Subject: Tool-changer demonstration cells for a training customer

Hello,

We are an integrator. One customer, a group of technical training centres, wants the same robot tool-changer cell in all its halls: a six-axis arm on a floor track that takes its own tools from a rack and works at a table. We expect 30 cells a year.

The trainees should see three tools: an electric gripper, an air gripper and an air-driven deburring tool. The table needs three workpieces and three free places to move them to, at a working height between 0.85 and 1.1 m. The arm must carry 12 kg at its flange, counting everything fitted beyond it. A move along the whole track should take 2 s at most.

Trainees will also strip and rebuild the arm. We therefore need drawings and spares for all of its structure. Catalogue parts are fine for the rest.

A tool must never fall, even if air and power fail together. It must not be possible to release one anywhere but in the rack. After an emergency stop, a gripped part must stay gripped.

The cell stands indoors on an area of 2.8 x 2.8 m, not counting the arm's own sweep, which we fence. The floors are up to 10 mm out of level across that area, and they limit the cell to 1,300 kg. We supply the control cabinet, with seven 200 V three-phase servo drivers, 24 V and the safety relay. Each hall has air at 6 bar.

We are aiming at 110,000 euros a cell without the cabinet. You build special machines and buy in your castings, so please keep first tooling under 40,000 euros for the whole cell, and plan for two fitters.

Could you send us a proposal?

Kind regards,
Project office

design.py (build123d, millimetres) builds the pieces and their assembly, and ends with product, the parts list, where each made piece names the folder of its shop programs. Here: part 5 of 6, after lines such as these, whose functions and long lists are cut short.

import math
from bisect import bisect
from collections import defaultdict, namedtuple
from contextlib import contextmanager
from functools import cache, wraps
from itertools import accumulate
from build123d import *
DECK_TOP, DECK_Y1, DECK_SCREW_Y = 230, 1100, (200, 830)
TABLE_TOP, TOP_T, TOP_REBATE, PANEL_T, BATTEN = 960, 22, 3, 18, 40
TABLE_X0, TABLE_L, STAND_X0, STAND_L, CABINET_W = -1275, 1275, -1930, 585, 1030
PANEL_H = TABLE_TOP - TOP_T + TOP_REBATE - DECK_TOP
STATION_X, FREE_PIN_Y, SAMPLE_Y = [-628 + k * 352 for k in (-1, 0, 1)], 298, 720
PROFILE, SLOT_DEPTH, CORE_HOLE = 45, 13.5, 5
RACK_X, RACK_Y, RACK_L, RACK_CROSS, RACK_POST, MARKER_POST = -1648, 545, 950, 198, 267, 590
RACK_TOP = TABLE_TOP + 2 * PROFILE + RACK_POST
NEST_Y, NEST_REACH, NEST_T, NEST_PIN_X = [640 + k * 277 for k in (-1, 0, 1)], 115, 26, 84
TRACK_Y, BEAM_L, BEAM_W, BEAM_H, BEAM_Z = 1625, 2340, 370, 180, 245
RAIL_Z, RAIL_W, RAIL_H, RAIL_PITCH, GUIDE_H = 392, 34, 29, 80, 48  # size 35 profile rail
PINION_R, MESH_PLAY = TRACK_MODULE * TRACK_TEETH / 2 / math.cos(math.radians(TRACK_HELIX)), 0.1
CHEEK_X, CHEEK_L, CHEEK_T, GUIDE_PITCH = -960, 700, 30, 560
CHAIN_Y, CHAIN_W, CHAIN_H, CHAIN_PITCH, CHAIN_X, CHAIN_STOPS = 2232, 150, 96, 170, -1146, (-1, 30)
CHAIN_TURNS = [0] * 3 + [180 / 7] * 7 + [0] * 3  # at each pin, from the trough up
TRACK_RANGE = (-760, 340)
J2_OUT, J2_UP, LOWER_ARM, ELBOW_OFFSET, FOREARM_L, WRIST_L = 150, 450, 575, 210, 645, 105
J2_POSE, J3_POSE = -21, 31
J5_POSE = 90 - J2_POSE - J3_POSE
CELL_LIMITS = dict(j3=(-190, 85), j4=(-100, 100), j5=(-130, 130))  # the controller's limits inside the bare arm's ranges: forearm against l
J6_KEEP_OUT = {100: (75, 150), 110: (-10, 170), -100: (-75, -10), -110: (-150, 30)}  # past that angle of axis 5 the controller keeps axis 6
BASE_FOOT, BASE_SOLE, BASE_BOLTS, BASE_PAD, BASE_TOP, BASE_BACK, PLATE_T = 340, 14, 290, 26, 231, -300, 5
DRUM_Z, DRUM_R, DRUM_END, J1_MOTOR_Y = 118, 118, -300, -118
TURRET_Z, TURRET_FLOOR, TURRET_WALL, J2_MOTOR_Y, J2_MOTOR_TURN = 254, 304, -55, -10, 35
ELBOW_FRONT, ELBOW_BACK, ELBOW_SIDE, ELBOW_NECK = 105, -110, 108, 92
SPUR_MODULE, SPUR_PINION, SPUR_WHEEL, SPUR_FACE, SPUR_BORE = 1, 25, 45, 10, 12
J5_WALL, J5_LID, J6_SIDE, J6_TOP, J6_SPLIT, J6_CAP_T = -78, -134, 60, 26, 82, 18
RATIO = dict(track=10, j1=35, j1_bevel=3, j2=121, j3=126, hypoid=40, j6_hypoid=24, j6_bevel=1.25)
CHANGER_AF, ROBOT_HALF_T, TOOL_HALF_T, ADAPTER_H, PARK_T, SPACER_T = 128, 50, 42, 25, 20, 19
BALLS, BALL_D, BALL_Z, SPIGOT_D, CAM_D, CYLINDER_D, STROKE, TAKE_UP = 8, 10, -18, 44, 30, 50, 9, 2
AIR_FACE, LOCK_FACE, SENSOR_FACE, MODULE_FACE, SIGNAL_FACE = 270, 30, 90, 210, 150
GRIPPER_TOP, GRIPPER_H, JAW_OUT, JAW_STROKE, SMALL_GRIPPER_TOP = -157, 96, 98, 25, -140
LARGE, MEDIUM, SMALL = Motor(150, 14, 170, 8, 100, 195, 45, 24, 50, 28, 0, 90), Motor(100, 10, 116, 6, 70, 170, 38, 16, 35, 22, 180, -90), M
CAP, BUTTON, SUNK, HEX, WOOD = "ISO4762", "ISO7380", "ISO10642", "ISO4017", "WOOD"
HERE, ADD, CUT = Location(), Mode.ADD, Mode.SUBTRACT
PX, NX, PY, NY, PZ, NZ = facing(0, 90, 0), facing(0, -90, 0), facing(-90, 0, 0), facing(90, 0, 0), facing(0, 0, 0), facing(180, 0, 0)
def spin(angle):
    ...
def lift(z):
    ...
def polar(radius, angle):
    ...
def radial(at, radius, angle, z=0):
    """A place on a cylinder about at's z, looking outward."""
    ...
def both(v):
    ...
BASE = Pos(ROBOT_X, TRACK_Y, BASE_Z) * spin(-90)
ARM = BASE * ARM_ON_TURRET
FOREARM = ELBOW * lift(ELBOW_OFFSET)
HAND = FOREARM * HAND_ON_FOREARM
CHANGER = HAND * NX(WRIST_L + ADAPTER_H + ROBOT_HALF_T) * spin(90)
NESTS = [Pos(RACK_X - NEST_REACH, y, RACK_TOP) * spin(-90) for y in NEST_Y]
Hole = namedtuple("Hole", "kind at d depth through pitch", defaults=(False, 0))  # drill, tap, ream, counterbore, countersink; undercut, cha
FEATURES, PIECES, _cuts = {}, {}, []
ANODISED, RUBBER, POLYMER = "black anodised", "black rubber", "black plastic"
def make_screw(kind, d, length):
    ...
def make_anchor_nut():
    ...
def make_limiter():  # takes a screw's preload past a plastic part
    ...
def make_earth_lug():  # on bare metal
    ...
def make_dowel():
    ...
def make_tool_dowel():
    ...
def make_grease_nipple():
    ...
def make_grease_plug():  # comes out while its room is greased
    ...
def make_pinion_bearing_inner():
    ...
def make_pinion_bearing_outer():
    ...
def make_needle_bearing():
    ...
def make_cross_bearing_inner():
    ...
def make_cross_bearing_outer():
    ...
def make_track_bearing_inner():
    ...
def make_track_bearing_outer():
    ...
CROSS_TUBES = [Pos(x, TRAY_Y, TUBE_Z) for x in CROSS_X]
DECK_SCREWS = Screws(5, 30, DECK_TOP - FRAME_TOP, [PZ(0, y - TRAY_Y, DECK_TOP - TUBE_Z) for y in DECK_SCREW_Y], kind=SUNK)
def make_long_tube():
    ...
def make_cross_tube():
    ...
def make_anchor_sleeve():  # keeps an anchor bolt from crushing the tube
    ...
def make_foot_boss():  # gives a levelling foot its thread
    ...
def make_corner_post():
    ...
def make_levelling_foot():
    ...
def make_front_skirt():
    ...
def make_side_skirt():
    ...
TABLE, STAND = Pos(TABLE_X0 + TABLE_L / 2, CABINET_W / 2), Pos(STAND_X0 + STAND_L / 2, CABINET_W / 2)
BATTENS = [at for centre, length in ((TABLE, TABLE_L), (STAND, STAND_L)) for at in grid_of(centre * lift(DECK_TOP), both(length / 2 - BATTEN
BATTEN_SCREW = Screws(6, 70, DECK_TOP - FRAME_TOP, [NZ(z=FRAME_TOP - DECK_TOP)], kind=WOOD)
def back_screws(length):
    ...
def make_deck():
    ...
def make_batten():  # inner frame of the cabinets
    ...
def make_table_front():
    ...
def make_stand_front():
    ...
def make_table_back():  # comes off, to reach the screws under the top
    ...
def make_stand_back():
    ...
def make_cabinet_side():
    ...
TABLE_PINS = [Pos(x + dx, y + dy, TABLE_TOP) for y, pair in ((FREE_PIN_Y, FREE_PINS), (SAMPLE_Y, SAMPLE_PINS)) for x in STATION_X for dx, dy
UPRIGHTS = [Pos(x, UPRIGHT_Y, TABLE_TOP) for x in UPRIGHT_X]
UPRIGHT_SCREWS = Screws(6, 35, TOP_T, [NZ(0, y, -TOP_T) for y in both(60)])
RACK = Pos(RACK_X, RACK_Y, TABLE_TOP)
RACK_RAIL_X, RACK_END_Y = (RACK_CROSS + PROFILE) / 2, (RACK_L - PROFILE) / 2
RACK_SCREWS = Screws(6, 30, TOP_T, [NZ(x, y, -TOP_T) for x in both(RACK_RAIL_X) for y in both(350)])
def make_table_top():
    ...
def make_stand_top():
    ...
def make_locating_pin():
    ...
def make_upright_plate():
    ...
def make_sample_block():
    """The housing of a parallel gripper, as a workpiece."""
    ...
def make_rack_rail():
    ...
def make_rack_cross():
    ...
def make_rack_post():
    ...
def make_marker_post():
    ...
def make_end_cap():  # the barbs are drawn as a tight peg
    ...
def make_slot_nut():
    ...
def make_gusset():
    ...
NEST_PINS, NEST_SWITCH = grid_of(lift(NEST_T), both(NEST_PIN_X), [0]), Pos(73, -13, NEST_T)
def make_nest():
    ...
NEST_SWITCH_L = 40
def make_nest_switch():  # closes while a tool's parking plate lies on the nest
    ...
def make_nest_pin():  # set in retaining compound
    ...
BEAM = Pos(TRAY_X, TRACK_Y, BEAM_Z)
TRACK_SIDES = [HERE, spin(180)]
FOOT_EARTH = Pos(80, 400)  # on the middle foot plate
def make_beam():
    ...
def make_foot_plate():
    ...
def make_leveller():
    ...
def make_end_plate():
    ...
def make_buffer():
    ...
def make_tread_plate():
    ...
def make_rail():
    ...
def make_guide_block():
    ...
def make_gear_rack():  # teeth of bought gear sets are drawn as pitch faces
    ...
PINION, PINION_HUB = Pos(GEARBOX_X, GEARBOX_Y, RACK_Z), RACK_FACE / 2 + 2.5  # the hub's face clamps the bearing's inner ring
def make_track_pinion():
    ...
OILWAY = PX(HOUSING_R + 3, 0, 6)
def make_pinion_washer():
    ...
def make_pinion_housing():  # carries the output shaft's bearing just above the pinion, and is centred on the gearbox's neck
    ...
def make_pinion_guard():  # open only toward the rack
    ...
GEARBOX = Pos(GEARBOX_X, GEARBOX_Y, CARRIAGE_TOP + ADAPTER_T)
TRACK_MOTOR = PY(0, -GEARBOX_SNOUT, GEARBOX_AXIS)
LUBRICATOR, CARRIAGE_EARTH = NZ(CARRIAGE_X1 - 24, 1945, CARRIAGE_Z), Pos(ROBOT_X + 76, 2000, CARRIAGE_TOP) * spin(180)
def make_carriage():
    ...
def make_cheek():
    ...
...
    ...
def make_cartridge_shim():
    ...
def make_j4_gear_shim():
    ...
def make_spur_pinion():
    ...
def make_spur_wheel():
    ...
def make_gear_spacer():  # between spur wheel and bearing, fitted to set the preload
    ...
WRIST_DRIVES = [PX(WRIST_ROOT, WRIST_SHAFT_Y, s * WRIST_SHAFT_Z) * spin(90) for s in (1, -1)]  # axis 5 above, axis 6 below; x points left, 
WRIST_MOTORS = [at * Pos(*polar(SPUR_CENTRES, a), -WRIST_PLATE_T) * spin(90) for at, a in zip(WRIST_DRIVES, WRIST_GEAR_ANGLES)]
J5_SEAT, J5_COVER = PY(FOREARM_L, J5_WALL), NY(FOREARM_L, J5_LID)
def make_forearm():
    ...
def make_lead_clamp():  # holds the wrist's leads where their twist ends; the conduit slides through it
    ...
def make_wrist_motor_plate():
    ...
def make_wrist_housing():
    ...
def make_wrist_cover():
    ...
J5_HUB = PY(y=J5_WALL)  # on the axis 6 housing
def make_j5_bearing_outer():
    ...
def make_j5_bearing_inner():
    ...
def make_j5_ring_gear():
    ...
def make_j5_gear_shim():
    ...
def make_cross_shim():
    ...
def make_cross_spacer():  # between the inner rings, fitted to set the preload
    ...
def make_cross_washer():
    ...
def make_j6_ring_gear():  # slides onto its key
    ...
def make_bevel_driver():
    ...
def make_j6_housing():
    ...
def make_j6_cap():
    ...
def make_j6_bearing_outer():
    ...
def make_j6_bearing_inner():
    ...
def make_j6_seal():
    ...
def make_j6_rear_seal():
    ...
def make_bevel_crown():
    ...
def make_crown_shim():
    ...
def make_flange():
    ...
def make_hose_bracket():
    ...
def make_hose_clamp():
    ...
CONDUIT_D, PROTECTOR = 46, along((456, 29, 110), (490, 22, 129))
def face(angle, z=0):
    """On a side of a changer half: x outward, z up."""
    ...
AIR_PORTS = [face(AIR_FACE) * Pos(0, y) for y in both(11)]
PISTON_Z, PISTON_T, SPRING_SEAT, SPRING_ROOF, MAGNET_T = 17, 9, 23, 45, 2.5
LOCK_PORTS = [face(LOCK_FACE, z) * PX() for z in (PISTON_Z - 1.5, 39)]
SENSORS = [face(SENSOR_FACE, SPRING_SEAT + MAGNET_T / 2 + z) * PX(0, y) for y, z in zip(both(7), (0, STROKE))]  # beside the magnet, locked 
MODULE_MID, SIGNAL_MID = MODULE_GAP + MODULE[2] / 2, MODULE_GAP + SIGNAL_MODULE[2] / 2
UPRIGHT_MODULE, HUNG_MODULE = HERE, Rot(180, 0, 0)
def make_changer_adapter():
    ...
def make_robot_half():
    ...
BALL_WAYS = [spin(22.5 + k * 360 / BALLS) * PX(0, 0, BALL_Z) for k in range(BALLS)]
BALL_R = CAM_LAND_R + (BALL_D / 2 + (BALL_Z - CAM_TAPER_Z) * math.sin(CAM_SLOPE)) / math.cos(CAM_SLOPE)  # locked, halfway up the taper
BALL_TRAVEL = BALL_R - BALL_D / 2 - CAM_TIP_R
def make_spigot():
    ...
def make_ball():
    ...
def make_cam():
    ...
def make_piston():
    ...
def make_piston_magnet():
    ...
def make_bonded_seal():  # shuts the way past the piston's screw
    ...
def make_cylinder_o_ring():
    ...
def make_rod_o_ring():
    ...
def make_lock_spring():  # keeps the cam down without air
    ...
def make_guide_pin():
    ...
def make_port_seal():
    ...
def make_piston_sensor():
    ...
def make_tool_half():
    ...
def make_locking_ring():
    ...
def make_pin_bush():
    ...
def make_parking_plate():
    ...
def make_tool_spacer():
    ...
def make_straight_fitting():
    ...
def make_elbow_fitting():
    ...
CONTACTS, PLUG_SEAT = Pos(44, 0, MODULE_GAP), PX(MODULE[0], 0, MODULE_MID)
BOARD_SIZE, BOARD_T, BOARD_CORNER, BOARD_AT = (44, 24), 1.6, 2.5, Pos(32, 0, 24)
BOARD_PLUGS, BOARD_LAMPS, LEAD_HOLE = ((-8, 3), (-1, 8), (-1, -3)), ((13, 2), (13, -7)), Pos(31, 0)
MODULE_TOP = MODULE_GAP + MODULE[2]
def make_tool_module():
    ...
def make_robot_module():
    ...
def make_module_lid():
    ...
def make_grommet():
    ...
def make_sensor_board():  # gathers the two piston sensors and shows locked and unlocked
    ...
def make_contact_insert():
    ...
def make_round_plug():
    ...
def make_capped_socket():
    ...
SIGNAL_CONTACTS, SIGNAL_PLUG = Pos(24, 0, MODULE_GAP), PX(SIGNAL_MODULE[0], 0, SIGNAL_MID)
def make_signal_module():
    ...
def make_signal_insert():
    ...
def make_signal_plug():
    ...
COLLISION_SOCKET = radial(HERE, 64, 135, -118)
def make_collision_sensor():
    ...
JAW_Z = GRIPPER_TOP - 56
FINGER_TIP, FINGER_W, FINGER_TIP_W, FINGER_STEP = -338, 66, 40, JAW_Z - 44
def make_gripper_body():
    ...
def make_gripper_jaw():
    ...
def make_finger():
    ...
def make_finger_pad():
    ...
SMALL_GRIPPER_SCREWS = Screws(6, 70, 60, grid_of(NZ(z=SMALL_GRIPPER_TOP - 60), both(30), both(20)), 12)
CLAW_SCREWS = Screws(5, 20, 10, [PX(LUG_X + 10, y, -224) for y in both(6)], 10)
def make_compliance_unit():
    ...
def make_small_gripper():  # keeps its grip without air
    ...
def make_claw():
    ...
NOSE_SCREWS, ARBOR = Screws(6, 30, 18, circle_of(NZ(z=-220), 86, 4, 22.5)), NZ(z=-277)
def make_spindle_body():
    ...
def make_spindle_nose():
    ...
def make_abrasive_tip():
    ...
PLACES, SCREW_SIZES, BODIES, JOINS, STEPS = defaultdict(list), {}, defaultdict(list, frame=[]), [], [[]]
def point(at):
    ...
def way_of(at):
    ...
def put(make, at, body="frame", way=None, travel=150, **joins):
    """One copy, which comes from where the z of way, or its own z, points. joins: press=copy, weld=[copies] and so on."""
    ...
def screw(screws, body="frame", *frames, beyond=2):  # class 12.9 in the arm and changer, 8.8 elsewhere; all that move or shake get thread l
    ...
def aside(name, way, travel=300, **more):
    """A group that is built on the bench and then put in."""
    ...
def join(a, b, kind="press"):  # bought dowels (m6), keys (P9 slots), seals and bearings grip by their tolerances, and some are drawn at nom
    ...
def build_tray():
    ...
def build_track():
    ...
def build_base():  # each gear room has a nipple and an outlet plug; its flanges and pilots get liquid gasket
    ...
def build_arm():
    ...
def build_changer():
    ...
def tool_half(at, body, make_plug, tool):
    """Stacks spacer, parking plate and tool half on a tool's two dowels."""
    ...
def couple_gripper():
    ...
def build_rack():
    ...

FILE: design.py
def build_cabinets():
    with aside("deck", HERE):
        put(make_deck, HERE)
        battens = [put(make_batten, at) for at in BATTENS]
        screw(BATTEN_SCREW, "frame", *BATTENS)
    screw(DECK_SCREWS, "frame", *CROSS_TUBES)
    walls = []
    for centre, length, make_front, make_back, posts in ((TABLE, TABLE_L, make_table_front, make_table_back, battens[:4]), (STAND, STAND_L, make_stand_front, make_stand_back, battens[4:])):
        middle = centre * lift(DECK_TOP + PANEL_H / 2)
        front = put(make_front, middle * PY(y=-CABINET_W / 2), way=HERE, travel=750, glue=posts[::2])
        sides = [put(make_cabinet_side, middle * spin(a) * PY(y=-length / 2), way=HERE, travel=750, glue=[front, *pair]) for a, pair in ((90, posts[2:]), (270, posts[:2]))]
        walls.append([front, *sides])
        back = middle * spin(180) * PY(y=-CABINET_W / 2)
        put(make_back, back, way=HERE, travel=750)
        screw(back_screws(length), "frame", back)
    with aside("table top", HERE):
        top = put(make_table_top, TABLE * lift(TABLE_TOP), glue=walls[0])
        for at in TABLE_PINS:
            put(make_locating_pin, at, travel=30, glue=top)
        for at in UPRIGHTS:
            put(make_upright_plate, at)
        screw(UPRIGHT_SCREWS, "frame", *UPRIGHTS)
    for x in STATION_X:
        put(make_sample_block, Pos(x, SAMPLE_Y, TABLE_TOP), travel=40, rests=top)
    with aside("rack", HERE):
        build_rack()
        put(make_stand_top, STAND * lift(TABLE_TOP), way=NZ(), glue=walls[1])
        screw(RACK_SCREWS, "frame", RACK)


PARKED = [at * lift(NEST_T + PARK_T + TOOL_HALF_T) for at in NESTS]


def park_tools():
    at = PARKED[0]
    with aside("parked gripper", at, path=[[0, 0, 30], [-260, 0, 0]]):
        tool = put(make_compliance_unit, at)
        put(make_small_gripper, at, way=NZ())
        screw(SMALL_GRIPPER_SCREWS, "frame", at)
        for side in TRACK_SIDES:
            put(make_claw, at * side, way=at * side * PX(), travel=30)
            screw(CLAW_SCREWS, "frame", at * side)
        join(tool_half(at, "frame", make_capped_socket, tool), "Nest-1", "rests")
    at = PARKED[1]
    with aside("parked spindle", at, path=[[0, 0, 30], [-260, 0, 0]]):
        tool = put(make_spindle_body, at)
        put(make_spindle_nose, at, way=NZ())
        screw(NOSE_SCREWS, "frame", at)
        put(make_abrasive_tip, at * ARBOR, travel=20)
        join(tool_half(at, "frame", make_capped_socket, tool), "Nest-2", "rests")


# ---------------------------------------------------------------- axes and drive trains
JAWS = ("rear jaw", "front jaw")


def hinge(name, on, moves, at, span=None, **more):
    return {"name": name, "type": "hinge", "on": on, "moves": moves, "at": point(at), "axis": way_of(at), **({"range": list(span)} if span else {}), **more}


def slide(*args, **more):
    return {**hinge(*args, **more), "type": "slide"}


def axes():
    wrist = [("j4", "elbow", J4_DRIVE, J4_MOTOR), *[(axis, "forearm", drive, motor) for axis, drive, motor in zip(("j5", "j6"), WRIST_DRIVES, WRIST_MOTORS)]]
    shafts = [("track pinion", "carriage", GEARBOX), ("track rotor", "carriage", GEARBOX * TRACK_MOTOR), ("j1 centre gear", "carriage", BASE * J1_SEAT), ("j1 rotor", "carriage", BASE * J1_MOTOR),
              ("j2 rotor", "turret", BASE * J2_SEAT), ("j3 rotor", "elbow", FOREARM * J3_SEAT), ("j6 cross shaft", "hand", HAND * J5_HUB),
              *[(f"{axis} {part}", on, FOREARM * at) for axis, on, *places in wrist for part, at in zip(("pinion shaft", "rotor"), places)]]
    return [slide("track", "frame", "carriage", Pos(CHEEK_X, TRACK_Y, RAIL_Z) * PX(), TRACK_RANGE, after={"j3": -20}),
            hinge("j1", "carriage", "turret", BASE * J1_SEAT, both(170)),
            hinge("j2", "turret", "lower arm", ARM * ARM_J2, (-90 - J2_POSE, 160 - J2_POSE)),
            hinge("j3", "lower arm", "elbow", ARM * ARM_J3, (-265 - J3_POSE, 180 - J3_POSE)),
            hinge("j4", "elbow", "forearm", FOREARM * J4_SEAT, both(190)),
            hinge("j5", "forearm", "hand", FOREARM * J5_SEAT, (-190 - J5_POSE, 190 - J5_POSE)),
            hinge("j6", "hand", "flange", HAND * PX(J6_SPLIT), both(360)),
            slide("lock", "flange", "piston", CHANGER * lift(PISTON_Z), (0, STROKE)),  # ends on the wedged balls; without a tool it goes TAKE_UP further, to the spigot
            *[slide(f"ball {k + 1}", "flange", f"ball {k + 1}", CHANGER * way * lift(BALL_R), (-round(BALL_TRAVEL, 2), 0)) for k, way in enumerate(BALL_WAYS)],
            slide("tool", "flange", "tool", CHANGER * NZ(), (0, 60), after={"lock": STROKE}, comes_out=True, holds_by=["Locking ring-1", "Ball-1"]),
            *[slide(jaw, "tool", jaw, CHANGER * side * NY(0, 0, JAW_Z), (0, JAW_STROKE)) for side, jaw in zip(TRACK_SIDES, JAWS)],
            *[hinge(name, on, name, at) for name, on, at in shafts],
            *[hinge(link, before, link, pin * PY(), (0 if before == "frame" else CHAIN_STOPS[0] - turn, CHAIN_STOPS[1] - turn), limp=True) for before, link, pin, turn in zip(["frame"] + CHAIN_LINKS, CHAIN_LINKS, CHAIN_PINS, CHAIN_TURNS)]]


def geared(follows, drive, ratio, follower, driver, bought_set=True):
    return {"follows": follows, "drive": drive, "ratio": ratio, "between": [follower, driver], **({"unit": True} if bought_set else {})}


SPUR_RATIO = SPUR_WHEEL / SPUR_PINION
COUPLES = [geared("track pinion", "track", -180 / math.pi / PINION_R, "Track pinion-1", "Gear rack-1"),
           geared("track rotor", "track pinion", RATIO["track"], "Gearbox input-1", "Gearbox output-1"),
           geared("j1 centre gear", "j1", RATIO["j1"], "J1 input gear-1", "J1 carrier-1"),
           geared("j1 rotor", "j1 centre gear", RATIO["j1_bevel"], "J1 bevel pinion-1", "J1 input gear-1"),
           geared("j2 rotor", "j2", -RATIO["j2"], "J2 input gear-1", "J2 case-1"),
           geared("j3 rotor", "j3", RATIO["j3"], "J3 input gear-1", "J3 carrier-1"),
           geared("j4 pinion shaft", "j4", RATIO["hypoid"], "J4 pinion-1", "J4 ring gear-1"),
           geared("j5 pinion shaft", "j5", RATIO["hypoid"], "J5 pinion-1", "J5 ring gear-1"),
           geared("j6 cross shaft", "j6", RATIO["j6_bevel"], "Bevel driver-1", "Bevel crown-1"),  # the cross shaft's turn is counted from the hand, so axis 5 turns motor 6 as well; the next couple leaves that out
           geared("j6 pinion shaft", "j6 cross shaft", RATIO["j6_hypoid"], "J6 pinion-1", "J6 ring gear-1"),
           *[geared(f"j{k + 3} rotor", f"j{k + 3} pinion shaft", -SPUR_RATIO, f"Spur pinion-{k}", f"Spur wheel-{k}", False) for k in (1, 2, 3)],
           geared(JAWS[1], JAWS[0], 1, "Gripper jaw-2", "Gripper jaw-1")]


def drive(joint, size, copy, rated, peak, speed, **more):
    return {"joint": joint, "by": [f"{size} stator-{copy}", f"{size} rotor-{copy}"], "rated": rated, "peak": peak, "speed": speed, "brake": True, **more}


# Rated: the motor's torque through its gearing, at 95% on the track, 80% on axes 2 and 3 and 65 to 70% in the wrist; axis 1 has its reducer's rating. Peak: up to 2.5 times that; the track's driver is limited to what its gearbox bears.
DRIVES = [drive("track", "Large", 1, 2500, 5700, 1000), drive("j1", "Large", 2, 490, 1225, 230), drive("j2", "Large", 3, 960, 2400, 225), drive("j3", "Medium", 1, 400, 1000, 230),
          drive("j4", "Small", 1, 64, 160, 430), drive("j5", "Small", 2, 64, 160, 430), drive("j6", "Small", 3, 45, 110, 630, **{"with": "j5"}),
          {"joint": "lock", "by": ["Robot half-1", "Piston-1"], "rated": 700, "peak": 1150, "speed": 100},
          {"joint": JAWS[0], "by": ["Gripper body-1", "Gripper jaw-1"], "rated": 600, "peak": 600, "speed": 80, "brake": True}]


# ---------------------------------------------------------------- cables and tubes
AIR_BLUE, CONDUIT_BLUE, EARTH_GREEN = "#1a8fe0 plastic", "#232f6b plastic", "#7fb52a plastic"


def via(body, frame, *points):
    """Points of a cable that one body carries; three more numbers fix the direction there."""
    return [(body, (frame * Pos(*p[:3])).position, (frame * Pos(*p[3:])).position - frame.position if p[3:] else None) for p in points]


def out_of(body, at, straight=0):
    """A cable leaves a plug along its z."""
    return via(body, at, *[(0, 0, z, 0, 0, 1) for z in sorted({0, straight})])


def into(body, at, straight=0):
    return [(body, spot, -way) for body, spot, way in out_of(body, at, straight)[::-1]]


def cable(d, *legs, finish=RUBBER):
    spots = [spot for leg in legs for spot in leg]
    chords = [(b[1] - a[1]).normalized() for a, b in zip(spots, spots[1:])]
    ways = [chords[0], *[a + b for a, b in zip(chords, chords[1:])], chords[-1]]
    return {"d": d, "finish": finish, "through": [[body, [round(v, 1) for v in at], [round(v, 3) for v in (way if own is None else own).normalized()]] for (body, at, own), way in zip(spots, ways)]}


def supply_cables():
    def chain(y):
        links = [via(link, pin, (CHAIN_PITCH / 2, y, 0, 1, 0, 0)) for link, pin in zip(CHAIN_LINKS, CHAIN_PINS)]
        return sum(links, via("frame", CHAIN_START, (JUNCTION_FACE, y, 0, 1, 0, 0))) + via("carriage", CHAIN_PINS[-1], (72, y, 0, 1, 0, 0))

    def drop(y, *rest):
        return chain(y) + via("carriage", HERE, (SHELF_WINDOW_X, CHAIN_Y + y, SHELF_TOP - 8, 0, 0, -1), *rest)

    panel, motor, barrel = BASE * PANEL * lift(PLATE_T), GEARBOX * TRACK_MOTOR, PY(0, 18, 3)
    sleeve_way = [(-812, 2268, 935), (-748, 2245, 865), (-730, 2215, 777), (-765, 2150, 660), (-790, 2020, 575), (-780, 1860, 550), (-700, 1720, 550)]
    return [cable(18, drop(-46, (-905, 2150, 905), (-1035, 2125, 775)), into("carriage", panel * CONNECTORS[1] * lift(80), 15)),
            cable(16, drop(-22, (-925, 2190, 905), (-1080, 2150, 770)), into("carriage", panel * CONNECTORS[0] * lift(80), 15)),
            cable(10, drop(0, (-905, 2200, 890), (-995, 2100, 755)), into("carriage", panel * AIR_INLET * lift(20), 25)),
            cable(14, drop(20, (-862, 2170, 890), (-856, 2095, 800), (-850, 2050, 680), (-830, 1940, 610), (-730, 1790, 630), (-560, 1690, 770), (-465, 1590, 782)), into("carriage", motor * power_plug(LARGE))),
            cable(8, drop(40, sleeve_way[0])),
            cable(44, via("carriage", HERE, *sleeve_way)),
            cable(8, via("carriage", HERE, *sleeve_way[-2:], (-635, 1560, 600), (-565, 1415, 725)), into("carriage", motor * encoder_plug(LARGE))),
            cable(5, out_of("frame", CHAIN_START * NY(0, -70, -15)), via("frame", HERE, (-966, 2105, 304)), into("frame", BEAM * FOOT_EARTH * barrel), finish=EARTH_GREEN),
            cable(5, out_of("carriage", panel * BASE_EARTH * barrel), via("carriage", BASE, (-316, 76, -90)), into("carriage", CARRIAGE_EARTH * barrel), finish=EARTH_GREEN),
            cable(4, out_of("carriage", LUBRICATOR * lift(52)), via("carriage", PINION, (84, 30, 45)), into("carriage", PINION * OILWAY), via("carriage", PINION, (40, 0, 6))),
            *[cable(d, out_of("frame", CHAIN_START * PX(DUMP_VALVE_FACE, y)), into("frame", CHAIN_START * NX(JUNCTION_BACK, y))) for d, y in ((10, -18), (5, 18))]]


def nest_cables():
    """The nests' switches, in series along the top rail's slot; then down the rear post and the stand's back, and under the track."""
    slot_x, slot_z, post_y, back = RACK_X - PROFILE / 2 + 7, RACK_TOP - PROFILE / 2, RACK_Y + RACK_END_Y, CABINET_W + 6

    def lead(at, way):
        """From a switch into the slot, and on along it to the rear (+1) or the front (-1)."""
        return out_of("frame", at * NEST_SWITCH * NZ(z=-NEST_SWITCH_L)) + via("frame", at, (73, 4, -32), (73, 60, -24)) + via("frame", HERE, (slot_x, at.position.Y - 73 + 24 * way, slot_z, 0, way, 0))

    links = [cable(3, lead(at, 1), [(body, spot, None if way is None else -way) for body, spot, way in lead(next_at, -1)[::-1]]) for at, next_at in zip(NESTS, NESTS[1:])]
    way = [(slot_x, post_y - 40, slot_z, 0, 1, 0), (slot_x - 22, post_y - 8, slot_z - 14), (slot_x - 16, post_y, slot_z - 50), (slot_x - 14, post_y, TABLE_TOP + 190, 0, 0, -1), (slot_x - 14, post_y + 32, TABLE_TOP + 135),
           (slot_x - 14, back - 8, TABLE_TOP + 70), (slot_x - 14, back, TABLE_TOP, 0, 0, -1), (slot_x - 14, back, DECK_TOP + 60, 0, 0, -1), (slot_x - 14, DECK_Y1, DECK_TOP + 6, 0, 1, 0),
           (slot_x, TRACK_Y - BEAM_W / 2 - 30, BEAM_Z - 15), (-1400, TRACK_Y + BEAM_W / 2 + 30, BEAM_Z - 15), (-1220, 2060, 268), (-1040, 2105, 304)]
    return [*links, cable(5, lead(NESTS[-1], 1), via("frame", HERE, *way), into("frame", CHAIN_START * NY(22, -70, -15)))]


def motor_leads(body, frame, motor, size, d, common, power, encoder):
    """Power with brake, and the encoder's lead beside it as far as they share a way."""
    return [cable(d, common, via(body, frame, *power), into(body, frame * motor * power_plug(size))),
            cable(4, [(on, at + Vector(0, 0, d / 2 + 2), way) for on, at, way in common], via(body, frame, *encoder), into(body, frame * motor * encoder_plug(size)))]

def arm_cables():
    def up_the_pipe(name, start, *rest, finish=RUBBER):
        """From the back of a plug through the clamp, up the pipe and through the guide in the turret; all lines are rated for 360 degrees of twist a metre."""
        (x, y, d), clamp = PIPE_WAYS[name], HARNESS_CLAMP.position
        rise = via("carriage", BASE, (clamp.X, y, clamp.Z - x, 1, 0, 0), (x - 60, y, clamp.Z - x, 1, 0, 0), (x, y, 112, 0, 0, 1), (x, y, 200, 0, 0, 1))
        return cable(d, out_of("carriage", BASE * PANEL * start), rise, via("turret", BASE, (x, y, TURRET_Z + 26, 0, 0, 1)), *rest, finish=finish)

    def pins(connector, y):
        return CONNECTORS[connector] * NZ(0, y, PLATE_T - 16)

    inlet, splice = FOREARM * HARNESS_INLET, via("elbow", FOREARM, (62, -8, -128, -1, 0, 0.8))
    clips = [via("lower arm", ARM * at, (0, 0, 13.5, 0, 1, 0))[0] for at in HARNESS_CLIPS]
    holder = via("lower arm", ARM * ARM_CLAMP, (0, 50, 29, 0, -1, 0), (0, -50, 29, 0, -1, 0))
    wrist = [splice + via("elbow", FOREARM, (8, -16, -92), (-30, -26, s * 10 - 46), (16, -26.5, s * 10, 1, 0, 0)) + via("forearm", FOREARM, (150, -26.5, s * 10, 1, 0, 0), (215, -40, s * 20)) for s in (1, -1)]
    to_j1 = [(-200, -58, 100), (-135, -62, 110), (-91, -110, DRUM_Z, 0, -1, 0)]
    return [cable(12, out_of("carriage", BASE * PANEL * pins(1, -19)), via("carriage", BASE, *to_j1), into("carriage", BASE * J1_MOTOR * power_plug(LARGE))),
            cable(4, out_of("carriage", BASE * PANEL * pins(0, -20)), via("carriage", BASE, *[(x, y, z - 9, *way) for x, y, z, *way in to_j1], (-96, -170, 98), (-90, -305, 84)), into("carriage", BASE * J1_MOTOR * encoder_plug(LARGE))),
            cable(6, out_of("carriage", BASE * PANEL * pins(0, -11)), via("carriage", BASE, (HARNESS_CLAMP.position.X - 12, PIPE_WAYS["harness"][1], HARNESS_CLAMP.position.Z, 1, 0, 0))),  # encoder pairs of axes 3 to 6, into the harness
            cable(3, out_of("carriage", BASE * PANEL * BATTERY_BOX * NZ(z=PLATE_T - 58)), via("carriage", BASE, (-228, 10, 104), (-240, -40, 104)), into("carriage", BASE * PANEL * pins(0, -25))),
            up_the_pipe("power", pins(1, 17), via("turret", BASE, (-2, 42, 332), (40, 72, 345, 1, 0, 0), (105, 42, 336), (175, 32, 350)), into("turret", BASE * J2_MOTOR * power_plug(LARGE))),
            up_the_pipe("encoder", pins(0, 20), via("turret", BASE, (2, 30, 340), (40, 72, 354, 1, 0, 0), (95, 115, 340), (140, 195, 346)), into("turret", BASE * J2_MOTOR * encoder_plug(LARGE))),
            up_the_pipe("harness", pins(1, 0), via("turret", BASE, (0, -52, 346, 0, -1, 0.25), (50, -126, 334), (150, -128, 302), (250, -122, 332), (325, -122, 390)),
                  via("lower arm", ARM, (216, -135, -60), (184, -165, 14), (104, -203, 62), (15, -212, 145)), clips, via("lower arm", ARM, (35, -208, 462), (150, -195, 470), (245, -158, 446)),
                  via("elbow", FOREARM, (268, -78, -170), (190, -20, -144)), into("elbow", inlet * lift(-22), 50)),
            *motor_leads("elbow", FOREARM, J3_MOTOR, MEDIUM, 8, splice + via("elbow", FOREARM, (5, -12, -108), (-48, -2, -120), (-66, 42, -136, 0, 1, 0), (-42, 95, -141)), [(5, 150, -142), (52, 194, -160), (66, 192, -198)], [(10, 140, -148), (48, 168, -160)]),
            *motor_leads("elbow", FOREARM, J4_MOTOR, SMALL, 8, splice + via("elbow", FOREARM, (0, 15, -84), (-48, 50, -48), (-56, 105, -33, 0, 1, 0)), [(-54, 148, -50), (-36, 184, -72)], [(-46, 160, -36), (-28, 210, -64)]),
            *motor_leads("forearm", FOREARM, WRIST_MOTORS[0], SMALL, 8, wrist[0], [(285, -38, -4), (332, -38, -10)], [(270, -40, 10), (302, -42, 10)]),
            *motor_leads("forearm", FOREARM, WRIST_MOTORS[1], SMALL, 8, wrist[1], [(280, -40, -70), (330, -41, -81)], [(270, -42, -50), (300, -43, -58)]),
            up_the_pipe("tool", pins(0, 0), via("turret", BASE, (-36, 24, 344))),
            up_the_pipe("air", AIR_INLET * NZ(z=PLATE_T - 22), via("turret", BASE, (-44, 15, 339)), finish=AIR_BLUE),
            cable(24, out_of("elbow", FOREARM * ELBOW_FACE * NZ(-6, 80, -34), 60), via("elbow", FOREARM, (-80, 70, -156), (-160, 40, -128), (-192, 4, -66), (-176, -10, -10))),  # the valves' five tubes and their lead, to and from the conduit
            cable(30, via("turret", BASE, (-40, 20, 342), (-108, 66, 392), (-192, 48, 404), (-208, -45, 400), (-130, -128, 425), (-45, -140, 470)), holder[:1]),
            # The conduit is fixed only on the lower arm and the hand. It slides through elbow and forearm, and the bow behind the elbow gives axis 5 its 300 mm of slack.
            cable(CONDUIT_D, holder, via("lower arm", ARM, (-133, -140, 385), (-143, -140, 490)), via("elbow", FOREARM, (-225, -148, -268), (-370, -155, -215), (-405, -125, -90), (-305, -45, -12), (ELBOW_BACK - 24, 0, 0, 1, 0, 0), (20, 0, 0, 1, 0, 0)),
                  via("forearm", FOREARM, (170, 0, 0, 1, 0, 0), (315, 19, 23), (390, 29, 71)), out_of("forearm", FOREARM * PROTECTOR * lift(-20), 40), via("forearm", FOREARM, (545, 12, 143)),
                  via("hand", HAND, (-125, 3, -20), (-66, 0, 0, 1, 0, 0), (-22, 0, 0, 1, 0, 0)), finish=CONDUIT_BLUE),
            *[cable(d, out_of("forearm", FOREARM * PROTECTOR * lift(-length / 2), length), finish=POLYMER) for d, length in ((58, 40), (68, 20))]]  # wear sleeve on the conduit


def tool_cables():
    def through_wrist(angle, z, *rest):
        """From the conduit's end through the hollow flange, and out of a window in the adapter."""
        return via("hand", CHANGER * spin(angle), (9, 75 - z - 10, 200, 0, 0, -1)) + via("flange", CHANGER * spin(angle), (9, 0, z + 28, 0, 0, -1), (34, 0, z, 1, 0, 0), (58, 0, z, 1, 0, 0), *rest)

    def outlet(fitting):
        return CHANGER * fitting * NX(z=17) * lift(20)

    def air_out(body, at, k):
        return out_of(body, at * AIR_PORTS[k] * HUNG_MODULE * PX(24, 0, 20))

    def module_leads(body, at, way):
        """Inside each module, from its contacts to its plug."""
        return [cable(3, via(body, at * face(MODULE_FACE) * way, (42, 0, 8, 0, 0, 1), (60, 0, 19, 1, 0, 0))), cable(2, via(body, at * face(SIGNAL_FACE) * way, (24, 0, 8, 0, 0, 1), (34, 0, SIGNAL_MID, 1, 0, 0)))]

    plug, small_plug = PLUG_SEAT * lift(60), SIGNAL_PLUG * lift(50)
    side, small_side = CHANGER * face(MODULE_FACE), CHANGER * face(SIGNAL_FACE)
    lid_hole, sockets = side * LEAD_HOLE * lift(MODULE_TOP + 1), [side * BOARD_AT * Pos(x, y - 2, 6) for x, y in BOARD_PLUGS]
    gripper, spindle = PARKED[:2]
    return [*[cable(8, through_wrist(AIR_FACE, z), into("flange", outlet(port * PX(z=20))), finish=AIR_BLUE) for z, port in zip((60.5, 68.6), AIR_PORTS)],
            *[cable(8, through_wrist(LOCK_FACE, z, (104, s * 8, z - 2), (128, s * 36, (z + low) / 2 + 4), (108, s * 58, low + 4), (87, s * 45, low)), into("flange", outlet(port * spin(a))), finish=finish)
              for z, s, low, port, a, finish in zip((60.5, 68.6), (-1, 1), (PISTON_Z, 39), LOCK_PORTS, (90, 270), (AIR_BLUE, POLYMER))],
            cable(8, through_wrist(MODULE_FACE, 63, (140, -20, 62), (204, -46, 56), (234, -22, 36)), into("flange", side * plug)),
            cable(6, through_wrist(SIGNAL_FACE, 63, (130, 0, 56), (176, 0, 40)), into("flange", small_side * small_plug)),
            *[cable(3, out_of("flange", CHANGER * at * lift(16)), via("flange", CHANGER, (-25, 92, 45), (-66, 50, z), (-84, -16, z + 10)), into("flange", lid_hole * Pos(0, y)), via("flange", socket, (0, 0, 0)))
              for at, z, y, socket in zip(SENSORS, (50, 54), (1.6, -1.6), sockets[1:])],
            *[cable(1.5, via("flange", sockets[0], (0, y, 0)), via("flange", side, (30, -10, 37 + y), (50, -11, 35 + y), (57, -5, 30 + y), (60, 0, 26 + y))) for y in (2, 0, -2)],  # 24 V, 0 V and the signal
            *module_leads("flange", CHANGER, UPRIGHT_MODULE), *module_leads("tool", CHANGER, HUNG_MODULE), *module_leads("frame", gripper, HUNG_MODULE), *module_leads("frame", spindle, HUNG_MODULE),
            cable(8, out_of("tool", side * HUNG_MODULE * plug), via("tool", CHANGER, (-202, -96, -38), (-190, -36, -58)), into("tool", CHANGER * Pos(-172, 0, -112))),
            cable(6, out_of("tool", side * HUNG_MODULE * plug), via("tool", CHANGER, (-192, -108, -46), (-160, -52, -66)), into("tool", CHANGER * Pos(-136, 0, -112))),
            cable(5, out_of("tool", small_side * HUNG_MODULE * small_plug), via("tool", CHANGER, (-158, 96, -45), (-130, 98, -118), (-82, 76, -130)), into("tool", CHANGER * COLLISION_SOCKET)),
            cable(8, air_out("tool", CHANGER, 0), via("tool", CHANGER, (-40, -120, -48), (-78, -108, -125), (-72, -70, -198)), into("tool", CHANGER * NY(-62, -26, -215)), finish=AIR_BLUE),
            cable(8, air_out("tool", CHANGER, 1), via("tool", CHANGER, (22, -124, -40), (2, -126, -88)), into("tool", CHANGER * spin(255) * PX(72, 0, -112)), finish=AIR_BLUE),
            cable(8, air_out("frame", gripper, 0), via("frame", gripper, (-18, -122, -50), (-29, -100, -135)), into("frame", gripper * NY(-33, -30, -165)), finish=AIR_BLUE),
            cable(8, air_out("frame", gripper, 1), via("frame", gripper, (18, -122, -48), (12, -108, -102)), into("frame", gripper * NY(0, -54, -115)), finish=POLYMER),
            *[cable(3, out_of("frame", at * face(SIGNAL_FACE) * HUNG_MODULE * small_plug), via("frame", at, (-152, 84, -50), (-128, 50, -112)), into("frame", at * socket)) for at, socket in ((gripper, NX(-92, 0, -160)), (spindle, radial(HERE, 52, 157, -135)))],
            cable(8, air_out("frame", spindle, 0), via("frame", spindle, (-22, -124, -55), (-85, -108, -128), (-160, -40, -168)), into("frame", spindle * NX(-128, 0, -172)), finish=AIR_BLUE),
            cable(8, air_out("frame", spindle, 1), via("frame", spindle, (14, -120, -50), (10, -105, -125)), into("frame", spindle * NY(0, -50, -160)), finish=POLYMER)]


# ---------------------------------------------------------------- the robot at work
def chain_turns(track):
    """The chain's bend rolls along with the carriage, and keeps its two runs the same height apart."""
    goal, bend = CHAIN_PINS[-1].position + (track, 0, 0), max(CHAIN_TURNS)
    lying, floor = CHAIN_TURNS.index(bend), CHAIN_PINS[0].position.Z
    for _ in range(20):
        turns = [bend * max(min(k + 1, lying + 180 / bend) - max(k, lying), 0) for k in range(len(CHAIN_TURNS))]
        end = chain_pins(turns)[-1].position
        lying, bend = lying + (end.X - goal.X) / (2 * CHAIN_PITCH), bend * (end.Z - floor) / (goal.Z - floor)
    return {link: round(turn - drawn, 4) for link, turn, drawn in zip(CHAIN_LINKS, turns, CHAIN_TURNS) if link not in CHAIN_LINKS[5:9:3]}


def reach(track, at):
    """Joint values that bring the changer's face to that place, within the cell's limits."""
    hand = Pos(-track, 0, 0) * at * CHANGER.inverse() * HAND
    x, y, z = (BASE.inverse() * hand).position
    out, up = math.hypot(x, y) - J2_OUT, z - J2_UP
    span, fore = math.hypot(out, up), math.hypot(FOREARM_L, ELBOW_OFFSET)
    j1 = math.degrees(math.atan2(y, x))
    j2 = math.degrees(math.atan2(out, up) - math.acos((LOWER_ARM ** 2 + span ** 2 - fore ** 2) / (2 * LOWER_ARM * span)))
    rise, run = polar(LOWER_ARM, j2)
    pitch = math.degrees(math.atan2(rise - up, out - run) + math.atan2(ELBOW_OFFSET, FOREARM_L))
    elbow = BASE * spin(j1) * Rot(0, pitch, 0)
    way = Plane(elbow.inverse() * hand).x_dir
    j4, j5 = math.degrees(math.atan2(way.Y, -way.Z)), math.degrees(math.acos(way.X))
    side = Plane((elbow * Rot(j4, 0, 0) * Rot(0, j5, 0)).inverse() * hand).y_dir
    pose = dict(j1=j1, j2=j2, j3=pitch - j2, j4=j4, j5=j5, j6=math.degrees(math.atan2(side.Z, side.Y)))
    assert all(low <= pose[joint] <= high for joint, (low, high) in CELL_LIMITS.items())
    assert not any(j5 / bend > 1 and (pose["j6"] - low) % 360 < high - low for bend, (low, high) in J6_KEEP_OUT.items())
    drawn = dict(j2=J2_POSE, j3=J3_POSE, j5=J5_POSE)
    return dict(track=track) | {joint: round(value - drawn.get(joint, 0), 4) for joint, value in pose.items()}


GRIP_Z, GRIP_LEAN = 66, 20  # the pads' middle over the table; a block for the front row is gripped leaning about the jaws' axis


def at_station(x, y, turn, lean, dz):
    return Pos(x, y, TABLE_TOP + GRIP_Z + dz) * spin(turn) * Rot(0, lean, 0) * lift(-FINGER_TIP - 13)


def show():
    def at_nest(dz, dx=0, **more):
        return reach(dx - 330, Pos(dx, 0, dz) * PARKED[2]) | more

    rear, front = ([reach(300, at_station(STATION_X[1], y, turn, GRIP_LEAN, dz)) for dz in (140, 0)] for y, turn in ((SAMPLE_Y, 0), (FREE_PIN_Y, 90)))
    moves = [(rear[0], 0.8), (rear[1], 0.3), ({JAWS[0]: 7}, 0.15), ({JAWS[0]: 0}, 0.15), (rear[0], 0.3), (front[0], 0.6), (front[1], 0.3), (front[0], 0.3),
             (reach(-100, Pos(-1300, 950, 1850) * spin(-45)) | {JAWS[0]: JAW_STROKE}, 0.7), (at_nest(470, -260), 0.6), (at_nest(28, -260), 0.4), (at_nest(28), 0.4),
             *[(at_nest(dz), 0.1) for dz in (14, 0)], ({"lock": STROKE}, 0.15), *[(at_nest(dz, tool=dz), 0.1) for dz in (15, 30, 45, 60, 45, 30, 15, 0)], ({"lock": 0}, 0.15)]
    pose, steps = defaultdict(int), []
    for move, seconds in moves:
        count = max(math.ceil(abs(move.get("track", pose["track"]) - pose["track"]) / CHAIN_PITCH), 1)
        for k in range(1, count + 1):
            now = {joint: round(pose[joint] + (value - pose[joint]) * k / count, 4) for joint, value in move.items()}
            steps.append({"move": now | (chain_turns(now["track"]) if "track" in now else {}), "seconds": round(seconds / count, 2), "steady": count > 1})
        pose |= move
    return steps

def catalogue():
    """Every piece, with the threads that are cut in bought ones."""
    pieces = {name: dict(facts) for name, facts in PIECES.items() if name in PLACES}
    for name, facts in pieces.items():
        taps = [cut for cut in FEATURES[name] if isinstance(cut, Hole) and cut.kind == "tap"]
        if taps and "bought" in facts:
            facts["threads"] = [{"male": False, "d": h.d, "pitch": h.pitch, "from": point(h.at), "to": point(h.at * lift(-h.depth))} for h in taps]
    return pieces | {name: {"bought": f"{kind} {'' if kind == WOOD else 'M'}{d}x{length}"} for name, (kind, d, length) in SCREW_SIZES.items()}


if __name__ == "__main__":
    for stage in (build_tray, build_track, build_cabinets, build_base, build_arm, build_changer, couple_gripper, park_tools):
        stage()
    assembly = Compound(children=[
        *[at * make_long_tube() for at in PLACES["Long tube"]],  # Long tube
        *[at * make_cross_tube() for at in PLACES["Cross tube"]],  # Cross tube
        *[at * make_corner_post() for at in PLACES["Corner post"]],  # Corner post
        *[at * make_anchor_sleeve() for at in PLACES["Anchor sleeve"]],  # Anchor sleeve
        *[at * make_foot_boss() for at in PLACES["Foot boss"]],  # Foot boss
        *[at * make_levelling_foot() for at in PLACES["Levelling foot"]],  # Levelling foot
        *[at * make_front_skirt() for at in PLACES["Front skirt"]],  # Front skirt
        *[at * make_side_skirt() for at in PLACES["Side skirt"]],  # Side skirt
        PLACES["Beam"][0] * make_beam(),  # Beam-1
        *[at * make_foot_plate() for at in PLACES["Foot plate"]],  # Foot plate
        *[at * make_leveller() for at in PLACES["Leveller"]],  # Leveller
        *[at * make_earth_lug() for at in PLACES["Earth lug"]],  # Earth lug
        PLACES["Gear rack"][0] * make_gear_rack(),  # Gear rack-1
        *[at * make_rail() for at in PLACES["Rail"]],  # Rail
        *[at * make_guide_block() for at in PLACES["Guide block"]],  # Guide block
        *[at * make_tread_plate() for at in PLACES["Tread plate"]],  # Tread plate
        PLACES["Marker post"][0] * make_marker_post(),  # Marker post-1
        *[at * make_end_cap() for at in PLACES["End cap"]],  # End cap
        *[at * make_end_plate() for at in PLACES["End plate"]],  # End plate
        *[at * make_buffer() for at in PLACES["Buffer"]],  # Buffer
        *[at * make_anchor_nut() for at in PLACES["Anchor nut"]],  # Anchor nut
        PLACES["Carriage"][0] * make_carriage(),  # Carriage-1
        *[at * make_cheek() for at in PLACES["Cheek"]],  # Cheek
        PLACES["Lubricator"][0] * make_lubricator(),  # Lubricator-1
        PLACES["Gearbox adapter"][0] * make_gearbox_adapter(),  # Gearbox adapter-1
        PLACES["Pinion housing"][0] * make_pinion_housing(),  # Pinion housing-1
        PLACES["Track bearing outer"][0] * make_track_bearing_outer(),  # Track bearing outer-1
        PLACES["Track bearing inner"][0] * make_track_bearing_inner(),  # Track bearing inner-1
        PLACES["Gearbox case"][0] * make_gearbox_case(),  # Gearbox case-1
        PLACES["Gearbox flange"][0] * make_gearbox_flange(),  # Gearbox flange-1
        PLACES["Gearbox output"][0] * make_gearbox_output(),  # Gearbox output-1
        PLACES["Gearbox input"][0] * make_gearbox_input(),  # Gearbox input-1
        PLACES["Track pinion"][0] * make_track_pinion(),  # Track pinion-1
        PLACES["Pinion washer"][0] * make_pinion_washer(),  # Pinion washer-1
        PLACES["Pinion guard"][0] * make_pinion_guard(),  # Pinion guard-1
        *[at * make_limiter() for at in PLACES["Limiter"]],  # Limiter
        *[at * make_large_stator() for at in PLACES["Large stator"]],  # Large stator
        *[at * make_large_rotor() for at in PLACES["Large rotor"]],  # Large rotor
        *[at * make_large_brake() for at in PLACES["Large brake"]],  # Large brake
        *[at * make_large_encoder() for at in PLACES["Large encoder"]],  # Large encoder
        *[at * make_large_cap() for at in PLACES["Large cap"]],  # Large cap
        PLACES["Mast foot"][0] * make_mast_foot(),  # Mast foot-1
        PLACES["Mast"][0] * make_mast(),  # Mast-1
        PLACES["Mast arm"][0] * make_mast_arm(),  # Mast arm-1
        PLACES["Mast gusset"][0] * make_mast_gusset(),  # Mast gusset-1
        PLACES["Chain shelf"][0] * make_chain_shelf(),  # Chain shelf-1
        *[at * make_trough_spacer() for at in PLACES["Trough spacer"]],  # Trough spacer
        PLACES["Trough"][0] * make_trough(),  # Trough-1
        PLACES["Chain start"][0] * make_chain_start(),  # Chain start-1
        PLACES["Junction box"][0] * make_junction_box(),  # Junction box-1
        PLACES["Dump valve"][0] * make_dump_valve(),  # Dump valve-1
        *[at * make_chain_nut() for at in PLACES["Chain nut"]],  # Chain nut
        *[at * make_chain_link() for at in PLACES["Chain link"]],  # Chain link
        PLACES["Chain end"][0] * make_chain_end(),  # Chain end-1
        PLACES["Deck"][0] * make_deck(),  # Deck-1
        *[at * make_batten() for at in PLACES["Batten"]],  # Batten
        PLACES["Table front"][0] * make_table_front(),  # Table front-1
        *[at * make_cabinet_side() for at in PLACES["Cabinet side"]],  # Cabinet side
        PLACES["Table back"][0] * make_table_back(),  # Table back-1
        PLACES["Stand front"][0] * make_stand_front(),  # Stand front-1
        PLACES["Stand back"][0] * make_stand_back(),  # Stand back-1
        PLACES["Table top"][0] * make_table_top(),  # Table top-1
        *[at * make_locating_pin() for at in PLACES["Locating pin"]],  # Locating pin
        *[at * make_upright_plate() for at in PLACES["Upright plate"]],  # Upright plate
        *[at * make_sample_block() for at in PLACES["Sample block"]],  # Sample block
        *[at * make_rack_rail() for at in PLACES["Rack rail"]],  # Rack rail
        *[at * make_rack_cross() for at in PLACES["Rack cross"]],  # Rack cross
        *[at * make_rack_post() for at in PLACES["Rack post"]],  # Rack post
        *[at * make_slot_nut() for at in PLACES["Slot nut"]],  # Slot nut
        *[at * make_gusset() for at in PLACES["Gusset"]],  # Gusset
        *[at * make_nest() for at in PLACES["Nest"]],  # Nest
        *[at * make_nest_pin() for at in PLACES["Nest pin"]],  # Nest pin
        *[at * make_nest_switch() for at in PLACES["Nest switch"]],  # Nest switch
        PLACES["Stand top"][0] * make_stand_top(),  # Stand top-1
        *[at * make_riser() for at in PLACES["Riser"]],  # Riser
        PLACES["Base"][0] * make_base(),  # Base-1
        PLACES["Harness clamp"][0] * make_harness_clamp(),  # Harness clamp-1
        PLACES["Cable pipe"][0] * make_cable_pipe(),  # Cable pipe-1
        PLACES["J1 pinion seal"][0] * make_j1_pinion_seal(),  # J1 pinion seal-1
        *[at * make_grease_nipple() for at in PLACES["Grease nipple"]],  # Grease nipple
        *[at * make_grease_plug() for at in PLACES["Grease plug"]],  # Grease plug
        PLACES["J1 case"][0] * make_j1_case(),  # J1 case-1
        PLACES["J1 carrier"][0] * make_j1_carrier(),  # J1 carrier-1
        PLACES["J1 lip seal"][0] * make_j1_lip_seal(),  # J1 lip seal-1
        *[at * make_j1_main_bearing() for at in PLACES["J1 main bearing"]],  # J1 main bearing
        PLACES["J1 input gear"][0] * make_j1_input_gear(),  # J1 input gear-1
        PLACES["J1 dowel"][0] * make_j1_dowel(),  # J1 dowel-1
        PLACES["J1 pipe seal"][0] * make_j1_pipe_seal(),  # J1 pipe seal-1
        PLACES["J1 bevel pinion"][0] * make_j1_bevel_pinion(),  # J1 bevel pinion-1
        PLACES["Drum cover"][0] * make_drum_cover(),  # Drum cover-1
        PLACES["Connector plate"][0] * make_connector_plate(),  # Connector plate-1
        *[at * make_base_connector() for at in PLACES["Base connector"]],  # Base connector
        PLACES["Battery box"][0] * make_battery_box(),  # Battery box-1
        PLACES["Air inlet"][0] * make_air_inlet(),  # Air inlet-1
        PLACES["Turret"][0] * make_turret(),  # Turret-1
        PLACES["Harness seal"][0] * make_harness_seal(),  # Harness seal-1
        PLACES["Sign"][0] * make_sign(),  # Sign-1
        PLACES["Eye bolt"][0] * make_eye_bolt(),  # Eye bolt-1
        PLACES["Lower arm"][0] * make_lower_arm(),  # Lower arm-1
        PLACES["J2 core cover"][0] * make_j2_core_cover(),  # J2 core cover-1
        PLACES["J3 core cover"][0] * make_j3_core_cover(),  # J3 core cover-1
        PLACES["J2 case"][0] * make_j2_case(),  # J2 case-1
        PLACES["J2 carrier"][0] * make_j2_carrier(),  # J2 carrier-1
        PLACES["J2 lip seal"][0] * make_j2_lip_seal(),  # J2 lip seal-1
        *[at * make_j2_main_bearing() for at in PLACES["J2 main bearing"]],  # J2 main bearing
        PLACES["J2 dowel"][0] * make_j2_dowel(),  # J2 dowel-1
        PLACES["J3 case"][0] * make_j3_case(),  # J3 case-1
        PLACES["J3 carrier"][0] * make_j3_carrier(),  # J3 carrier-1
        PLACES["J3 lip seal"][0] * make_j3_lip_seal(),  # J3 lip seal-1
        *[at * make_j3_main_bearing() for at in PLACES["J3 main bearing"]],  # J3 main bearing
        PLACES["J3 dowel"][0] * make_j3_dowel(),  # J3 dowel-1
        *[at * make_harness_clip() for at in PLACES["Harness clip"]],  # Harness clip
        PLACES["Conduit holder"][0] * make_conduit_holder(),  # Conduit holder-1
        PLACES["J2 input gear"][0] * make_j2_input_gear(),  # J2 input gear-1
        PLACES["Elbow"][0] * make_elbow(),  # Elbow-1
        PLACES["Cable bush"][0] * make_cable_bush(),  # Cable bush-1
        PLACES["Medium stator"][0] * make_medium_stator(),  # Medium stator-1
        PLACES["Medium rotor"][0] * make_medium_rotor(),  # Medium rotor-1
        PLACES["Medium brake"][0] * make_medium_brake(),  # Medium brake-1
        PLACES["Medium encoder"][0] * make_medium_encoder(),  # Medium encoder-1
        PLACES["Medium cap"][0] * make_medium_cap(),  # Medium cap-1
        PLACES["J3 input gear"][0] * make_j3_input_gear(),  # J3 input gear-1
        PLACES["J4 bearing outer"][0] * make_j4_bearing_outer(),  # J4 bearing outer-1
        PLACES["J4 bearing inner"][0] * make_j4_bearing_inner(),  # J4 bearing inner-1
        PLACES["J4 gear shim"][0] * make_j4_gear_shim(),  # J4 gear shim-1
        PLACES["J4 ring gear"][0] * make_j4_ring_gear(),  # J4 ring gear-1
        PLACES["Forearm"][0] * make_forearm(),  # Forearm-1
        PLACES["Lead clamp"][0] * make_lead_clamp(),  # Lead clamp-1
        PLACES["J4 seal sleeve"][0] * make_j4_seal_sleeve(),  # J4 seal sleeve-1
        PLACES["J4 seal"][0] * make_j4_seal(),  # J4 seal-1
        *[at * make_cartridge_shim() for at in PLACES["Cartridge shim"]],  # Cartridge shim
        *[at * make_short_cartridge() for at in PLACES["Short cartridge"]],  # Short cartridge
        *[at * make_pinion_bearing_outer() for at in PLACES["Pinion bearing outer"]],  # Pinion bearing outer
        *[at * make_pinion_bearing_inner() for at in PLACES["Pinion bearing inner"]],  # Pinion bearing inner
        PLACES["J4 pinion"][0] * make_j4_pinion(),  # J4 pinion-1
        *[at * make_gear_spacer() for at in PLACES["Gear spacer"]],  # Gear spacer
        *[at * make_pinion_key() for at in PLACES["Pinion key"]],  # Pinion key
        *[at * make_spur_wheel() for at in PLACES["Spur wheel"]],  # Spur wheel
        *[at * make_wheel_washer() for at in PLACES["Wheel washer"]],  # Wheel washer
        *[at * make_dowel() for at in PLACES["Dowel"]],  # Dowel
        *[at * make_diamond_dowel() for at in PLACES["Diamond dowel"]],  # Diamond dowel
        PLACES["J4 motor plate"][0] * make_j4_motor_plate(),  # J4 motor plate-1
        *[at * make_small_stator() for at in PLACES["Small stator"]],  # Small stator
        *[at * make_small_rotor() for at in PLACES["Small rotor"]],  # Small rotor
        *[at * make_small_brake() for at in PLACES["Small brake"]],  # Small brake
        *[at * make_small_encoder() for at in PLACES["Small encoder"]],  # Small encoder
        *[at * make_small_cap() for at in PLACES["Small cap"]],  # Small cap
        *[at * make_spur_pinion() for at in PLACES["Spur pinion"]],  # Spur pinion
        PLACES["Valve plate"][0] * make_valve_plate(),  # Valve plate-1
        PLACES["Cable gland"][0] * make_cable_gland(),  # Cable gland-1
        PLACES["Valve block"][0] * make_valve_block(),  # Valve block-1
        PLACES["Gauge"][0] * make_gauge(),  # Gauge-1
        PLACES["Elbow cover"][0] * make_elbow_cover(),  # Elbow cover-1
        PLACES["Elbow lid"][0] * make_elbow_lid(),  # Elbow lid-1
        PLACES["Wrist housing"][0] * make_wrist_housing(),  # Wrist housing-1
        PLACES["J5 bearing outer"][0] * make_j5_bearing_outer(),  # J5 bearing outer-1
        PLACES["J5 bearing inner"][0] * make_j5_bearing_inner(),  # J5 bearing inner-1
        PLACES["J5 ring gear"][0] * make_j5_ring_gear(),  # J5 ring gear-1
        PLACES["J5 gear shim"][0] * make_j5_gear_shim(),  # J5 gear shim-1
        *[at * make_cross_bearing_outer() for at in PLACES["Cross bearing outer"]],  # Cross bearing outer
        *[at * make_cross_bearing_inner() for at in PLACES["Cross bearing inner"]],  # Cross bearing inner
        PLACES["Cross spacer"][0] * make_cross_spacer(),  # Cross spacer-1
        *[at * make_cross_shim() for at in PLACES["Cross shim"]],  # Cross shim
        PLACES["Bevel driver"][0] * make_bevel_driver(),  # Bevel driver-1
        PLACES["Cross key"][0] * make_cross_key(),  # Cross key-1
        PLACES["J6 housing"][0] * make_j6_housing(),  # J6 housing-1
        *[at * make_needle_bearing() for at in PLACES["Needle bearing"]],  # Needle bearing
        PLACES["J5 pinion"][0] * make_j5_pinion(),  # J5 pinion-1
        PLACES["J6 pinion"][0] * make_j6_pinion(),  # J6 pinion-1
        PLACES["J6 ring gear"][0] * make_j6_ring_gear(),  # J6 ring gear-1
        PLACES["Cross washer"][0] * make_cross_washer(),  # Cross washer-1
        PLACES["Wrist cover"][0] * make_wrist_cover(),  # Wrist cover-1
        PLACES["Wrist motor plate"][0] * make_wrist_motor_plate(),  # Wrist motor plate-1
        PLACES["J6 rear seal"][0] * make_j6_rear_seal(),  # J6 rear seal-1
        PLACES["J6 cap"][0] * make_j6_cap(),  # J6 cap-1
        PLACES["J6 seal"][0] * make_j6_seal(),  # J6 seal-1
        PLACES["J6 bearing outer"][0] * make_j6_bearing_outer(),  # J6 bearing outer-1
        PLACES["J6 bearing inner"][0] * make_j6_bearing_inner(),  # J6 bearing inner-1
        PLACES["Flange"][0] * make_flange(),  # Flange-1
        PLACES["Crown shim"][0] * make_crown_shim(),  # Crown shim-1
        PLACES["Bevel crown"][0] * make_bevel_crown(),  # Bevel crown-1
        PLACES["Hose bracket"][0] * make_hose_bracket(),  # Hose bracket-1
        PLACES["Hose clamp"][0] * make_hose_clamp(),  # Hose clamp-1
        PLACES["Changer adapter"][0] * make_changer_adapter(),  # Changer adapter-1
        PLACES["Robot half"][0] * make_robot_half(),  # Robot half-1
        PLACES["Lock spring"][0] * make_lock_spring(),  # Lock spring-1
        PLACES["Spigot"][0] * make_spigot(),  # Spigot-1
        PLACES["Rod o ring"][0] * make_rod_o_ring(),  # Rod o ring-1
        *[at * make_cylinder_o_ring() for at in PLACES["Cylinder o ring"]],  # Cylinder o ring
        *[at * make_ball() for at in PLACES["Ball"]],  # Ball
        PLACES["Cam"][0] * make_cam(),  # Cam-1
        PLACES["Piston"][0] * make_piston(),  # Piston-1
        PLACES["Piston magnet"][0] * make_piston_magnet(),  # Piston magnet-1
        PLACES["Bonded seal"][0] * make_bonded_seal(),  # Bonded seal-1
        *[at * make_guide_pin() for at in PLACES["Guide pin"]],  # Guide pin
        *[at * make_port_seal() for at in PLACES["Port seal"]],  # Port seal
        *[at * make_piston_sensor() for at in PLACES["Piston sensor"]],  # Piston sensor
        *[at * make_elbow_fitting() for at in PLACES["Elbow fitting"]],  # Elbow fitting
        PLACES["Robot module"][0] * make_robot_module(),  # Robot module-1
        *[at * make_contact_insert() for at in PLACES["Contact insert"]],  # Contact insert
        *[at * make_round_plug() for at in PLACES["Round plug"]],  # Round plug
        *[at * make_signal_module() for at in PLACES["Signal module"]],  # Signal module
        *[at * make_signal_insert() for at in PLACES["Signal insert"]],  # Signal insert
        *[at * make_signal_plug() for at in PLACES["Signal plug"]],  # Signal plug
        PLACES["Sensor board"][0] * make_sensor_board(),  # Sensor board-1
        PLACES["Module lid"][0] * make_module_lid(),  # Module lid-1
        PLACES["Grommet"][0] * make_grommet(),  # Grommet-1
        PLACES["Collision sensor"][0] * make_collision_sensor(),  # Collision sensor-1
        PLACES["Gripper body"][0] * make_gripper_body(),  # Gripper body-1
        *[at * make_gripper_jaw() for at in PLACES["Gripper jaw"]],  # Gripper jaw
        *[at * make_finger() for at in PLACES["Finger"]],  # Finger
        *[at * make_finger_pad() for at in PLACES["Finger pad"]],  # Finger pad
        *[at * make_tool_dowel() for at in PLACES["Tool dowel"]],  # Tool dowel
        *[at * make_tool_spacer() for at in PLACES["Tool spacer"]],  # Tool spacer
        *[at * make_parking_plate() for at in PLACES["Parking plate"]],  # Parking plate
        *[at * make_tool_half() for at in PLACES["Tool half"]],  # Tool half
        *[at * make_locking_ring() for at in PLACES["Locking ring"]],  # Locking ring
        *[at * make_pin_bush() for at in PLACES["Pin bush"]],  # Pin bush
        *[at * make_straight_fitting() for at in PLACES["Straight fitting"]],  # Straight fitting
        *[at * make_tool_module() for at in PLACES["Tool module"]],  # Tool module
        PLACES["Compliance unit"][0] * make_compliance_unit(),  # Compliance unit-1
        PLACES["Small gripper"][0] * make_small_gripper(),  # Small gripper-1
        *[at * make_claw() for at in PLACES["Claw"]],  # Claw
        *[at * make_capped_socket() for at in PLACES["Capped socket"]],  # Capped socket
        PLACES["Spindle body"][0] * make_spindle_body(),  # Spindle body-1
        PLACES["Spindle nose"][0] * make_spindle_nose(),  # Spindle nose-1
        PLACES["Abrasive tip"][0] * make_abrasive_tip(),  # Abrasive tip-1
        *[at * make_screw(SUNK, 4, 10) for at in PLACES["Countersunk screw M4x10"]],  # Countersunk screw M4x10
        *[at * make_screw(SUNK, 5, 30) for at in PLACES["Countersunk screw M5x30"]],  # Countersunk screw M5x30
        *[at * make_screw(SUNK, 6, 16) for at in PLACES["Countersunk screw M6x16"]],  # Countersunk screw M6x16
        *[at * make_screw(SUNK, 12, 50) for at in PLACES["Countersunk screw M12x50"]],  # Countersunk screw M12x50
        *[at * make_screw(HEX, 16, 190) for at in PLACES["Bolt M16x190"]],  # Bolt M16x190
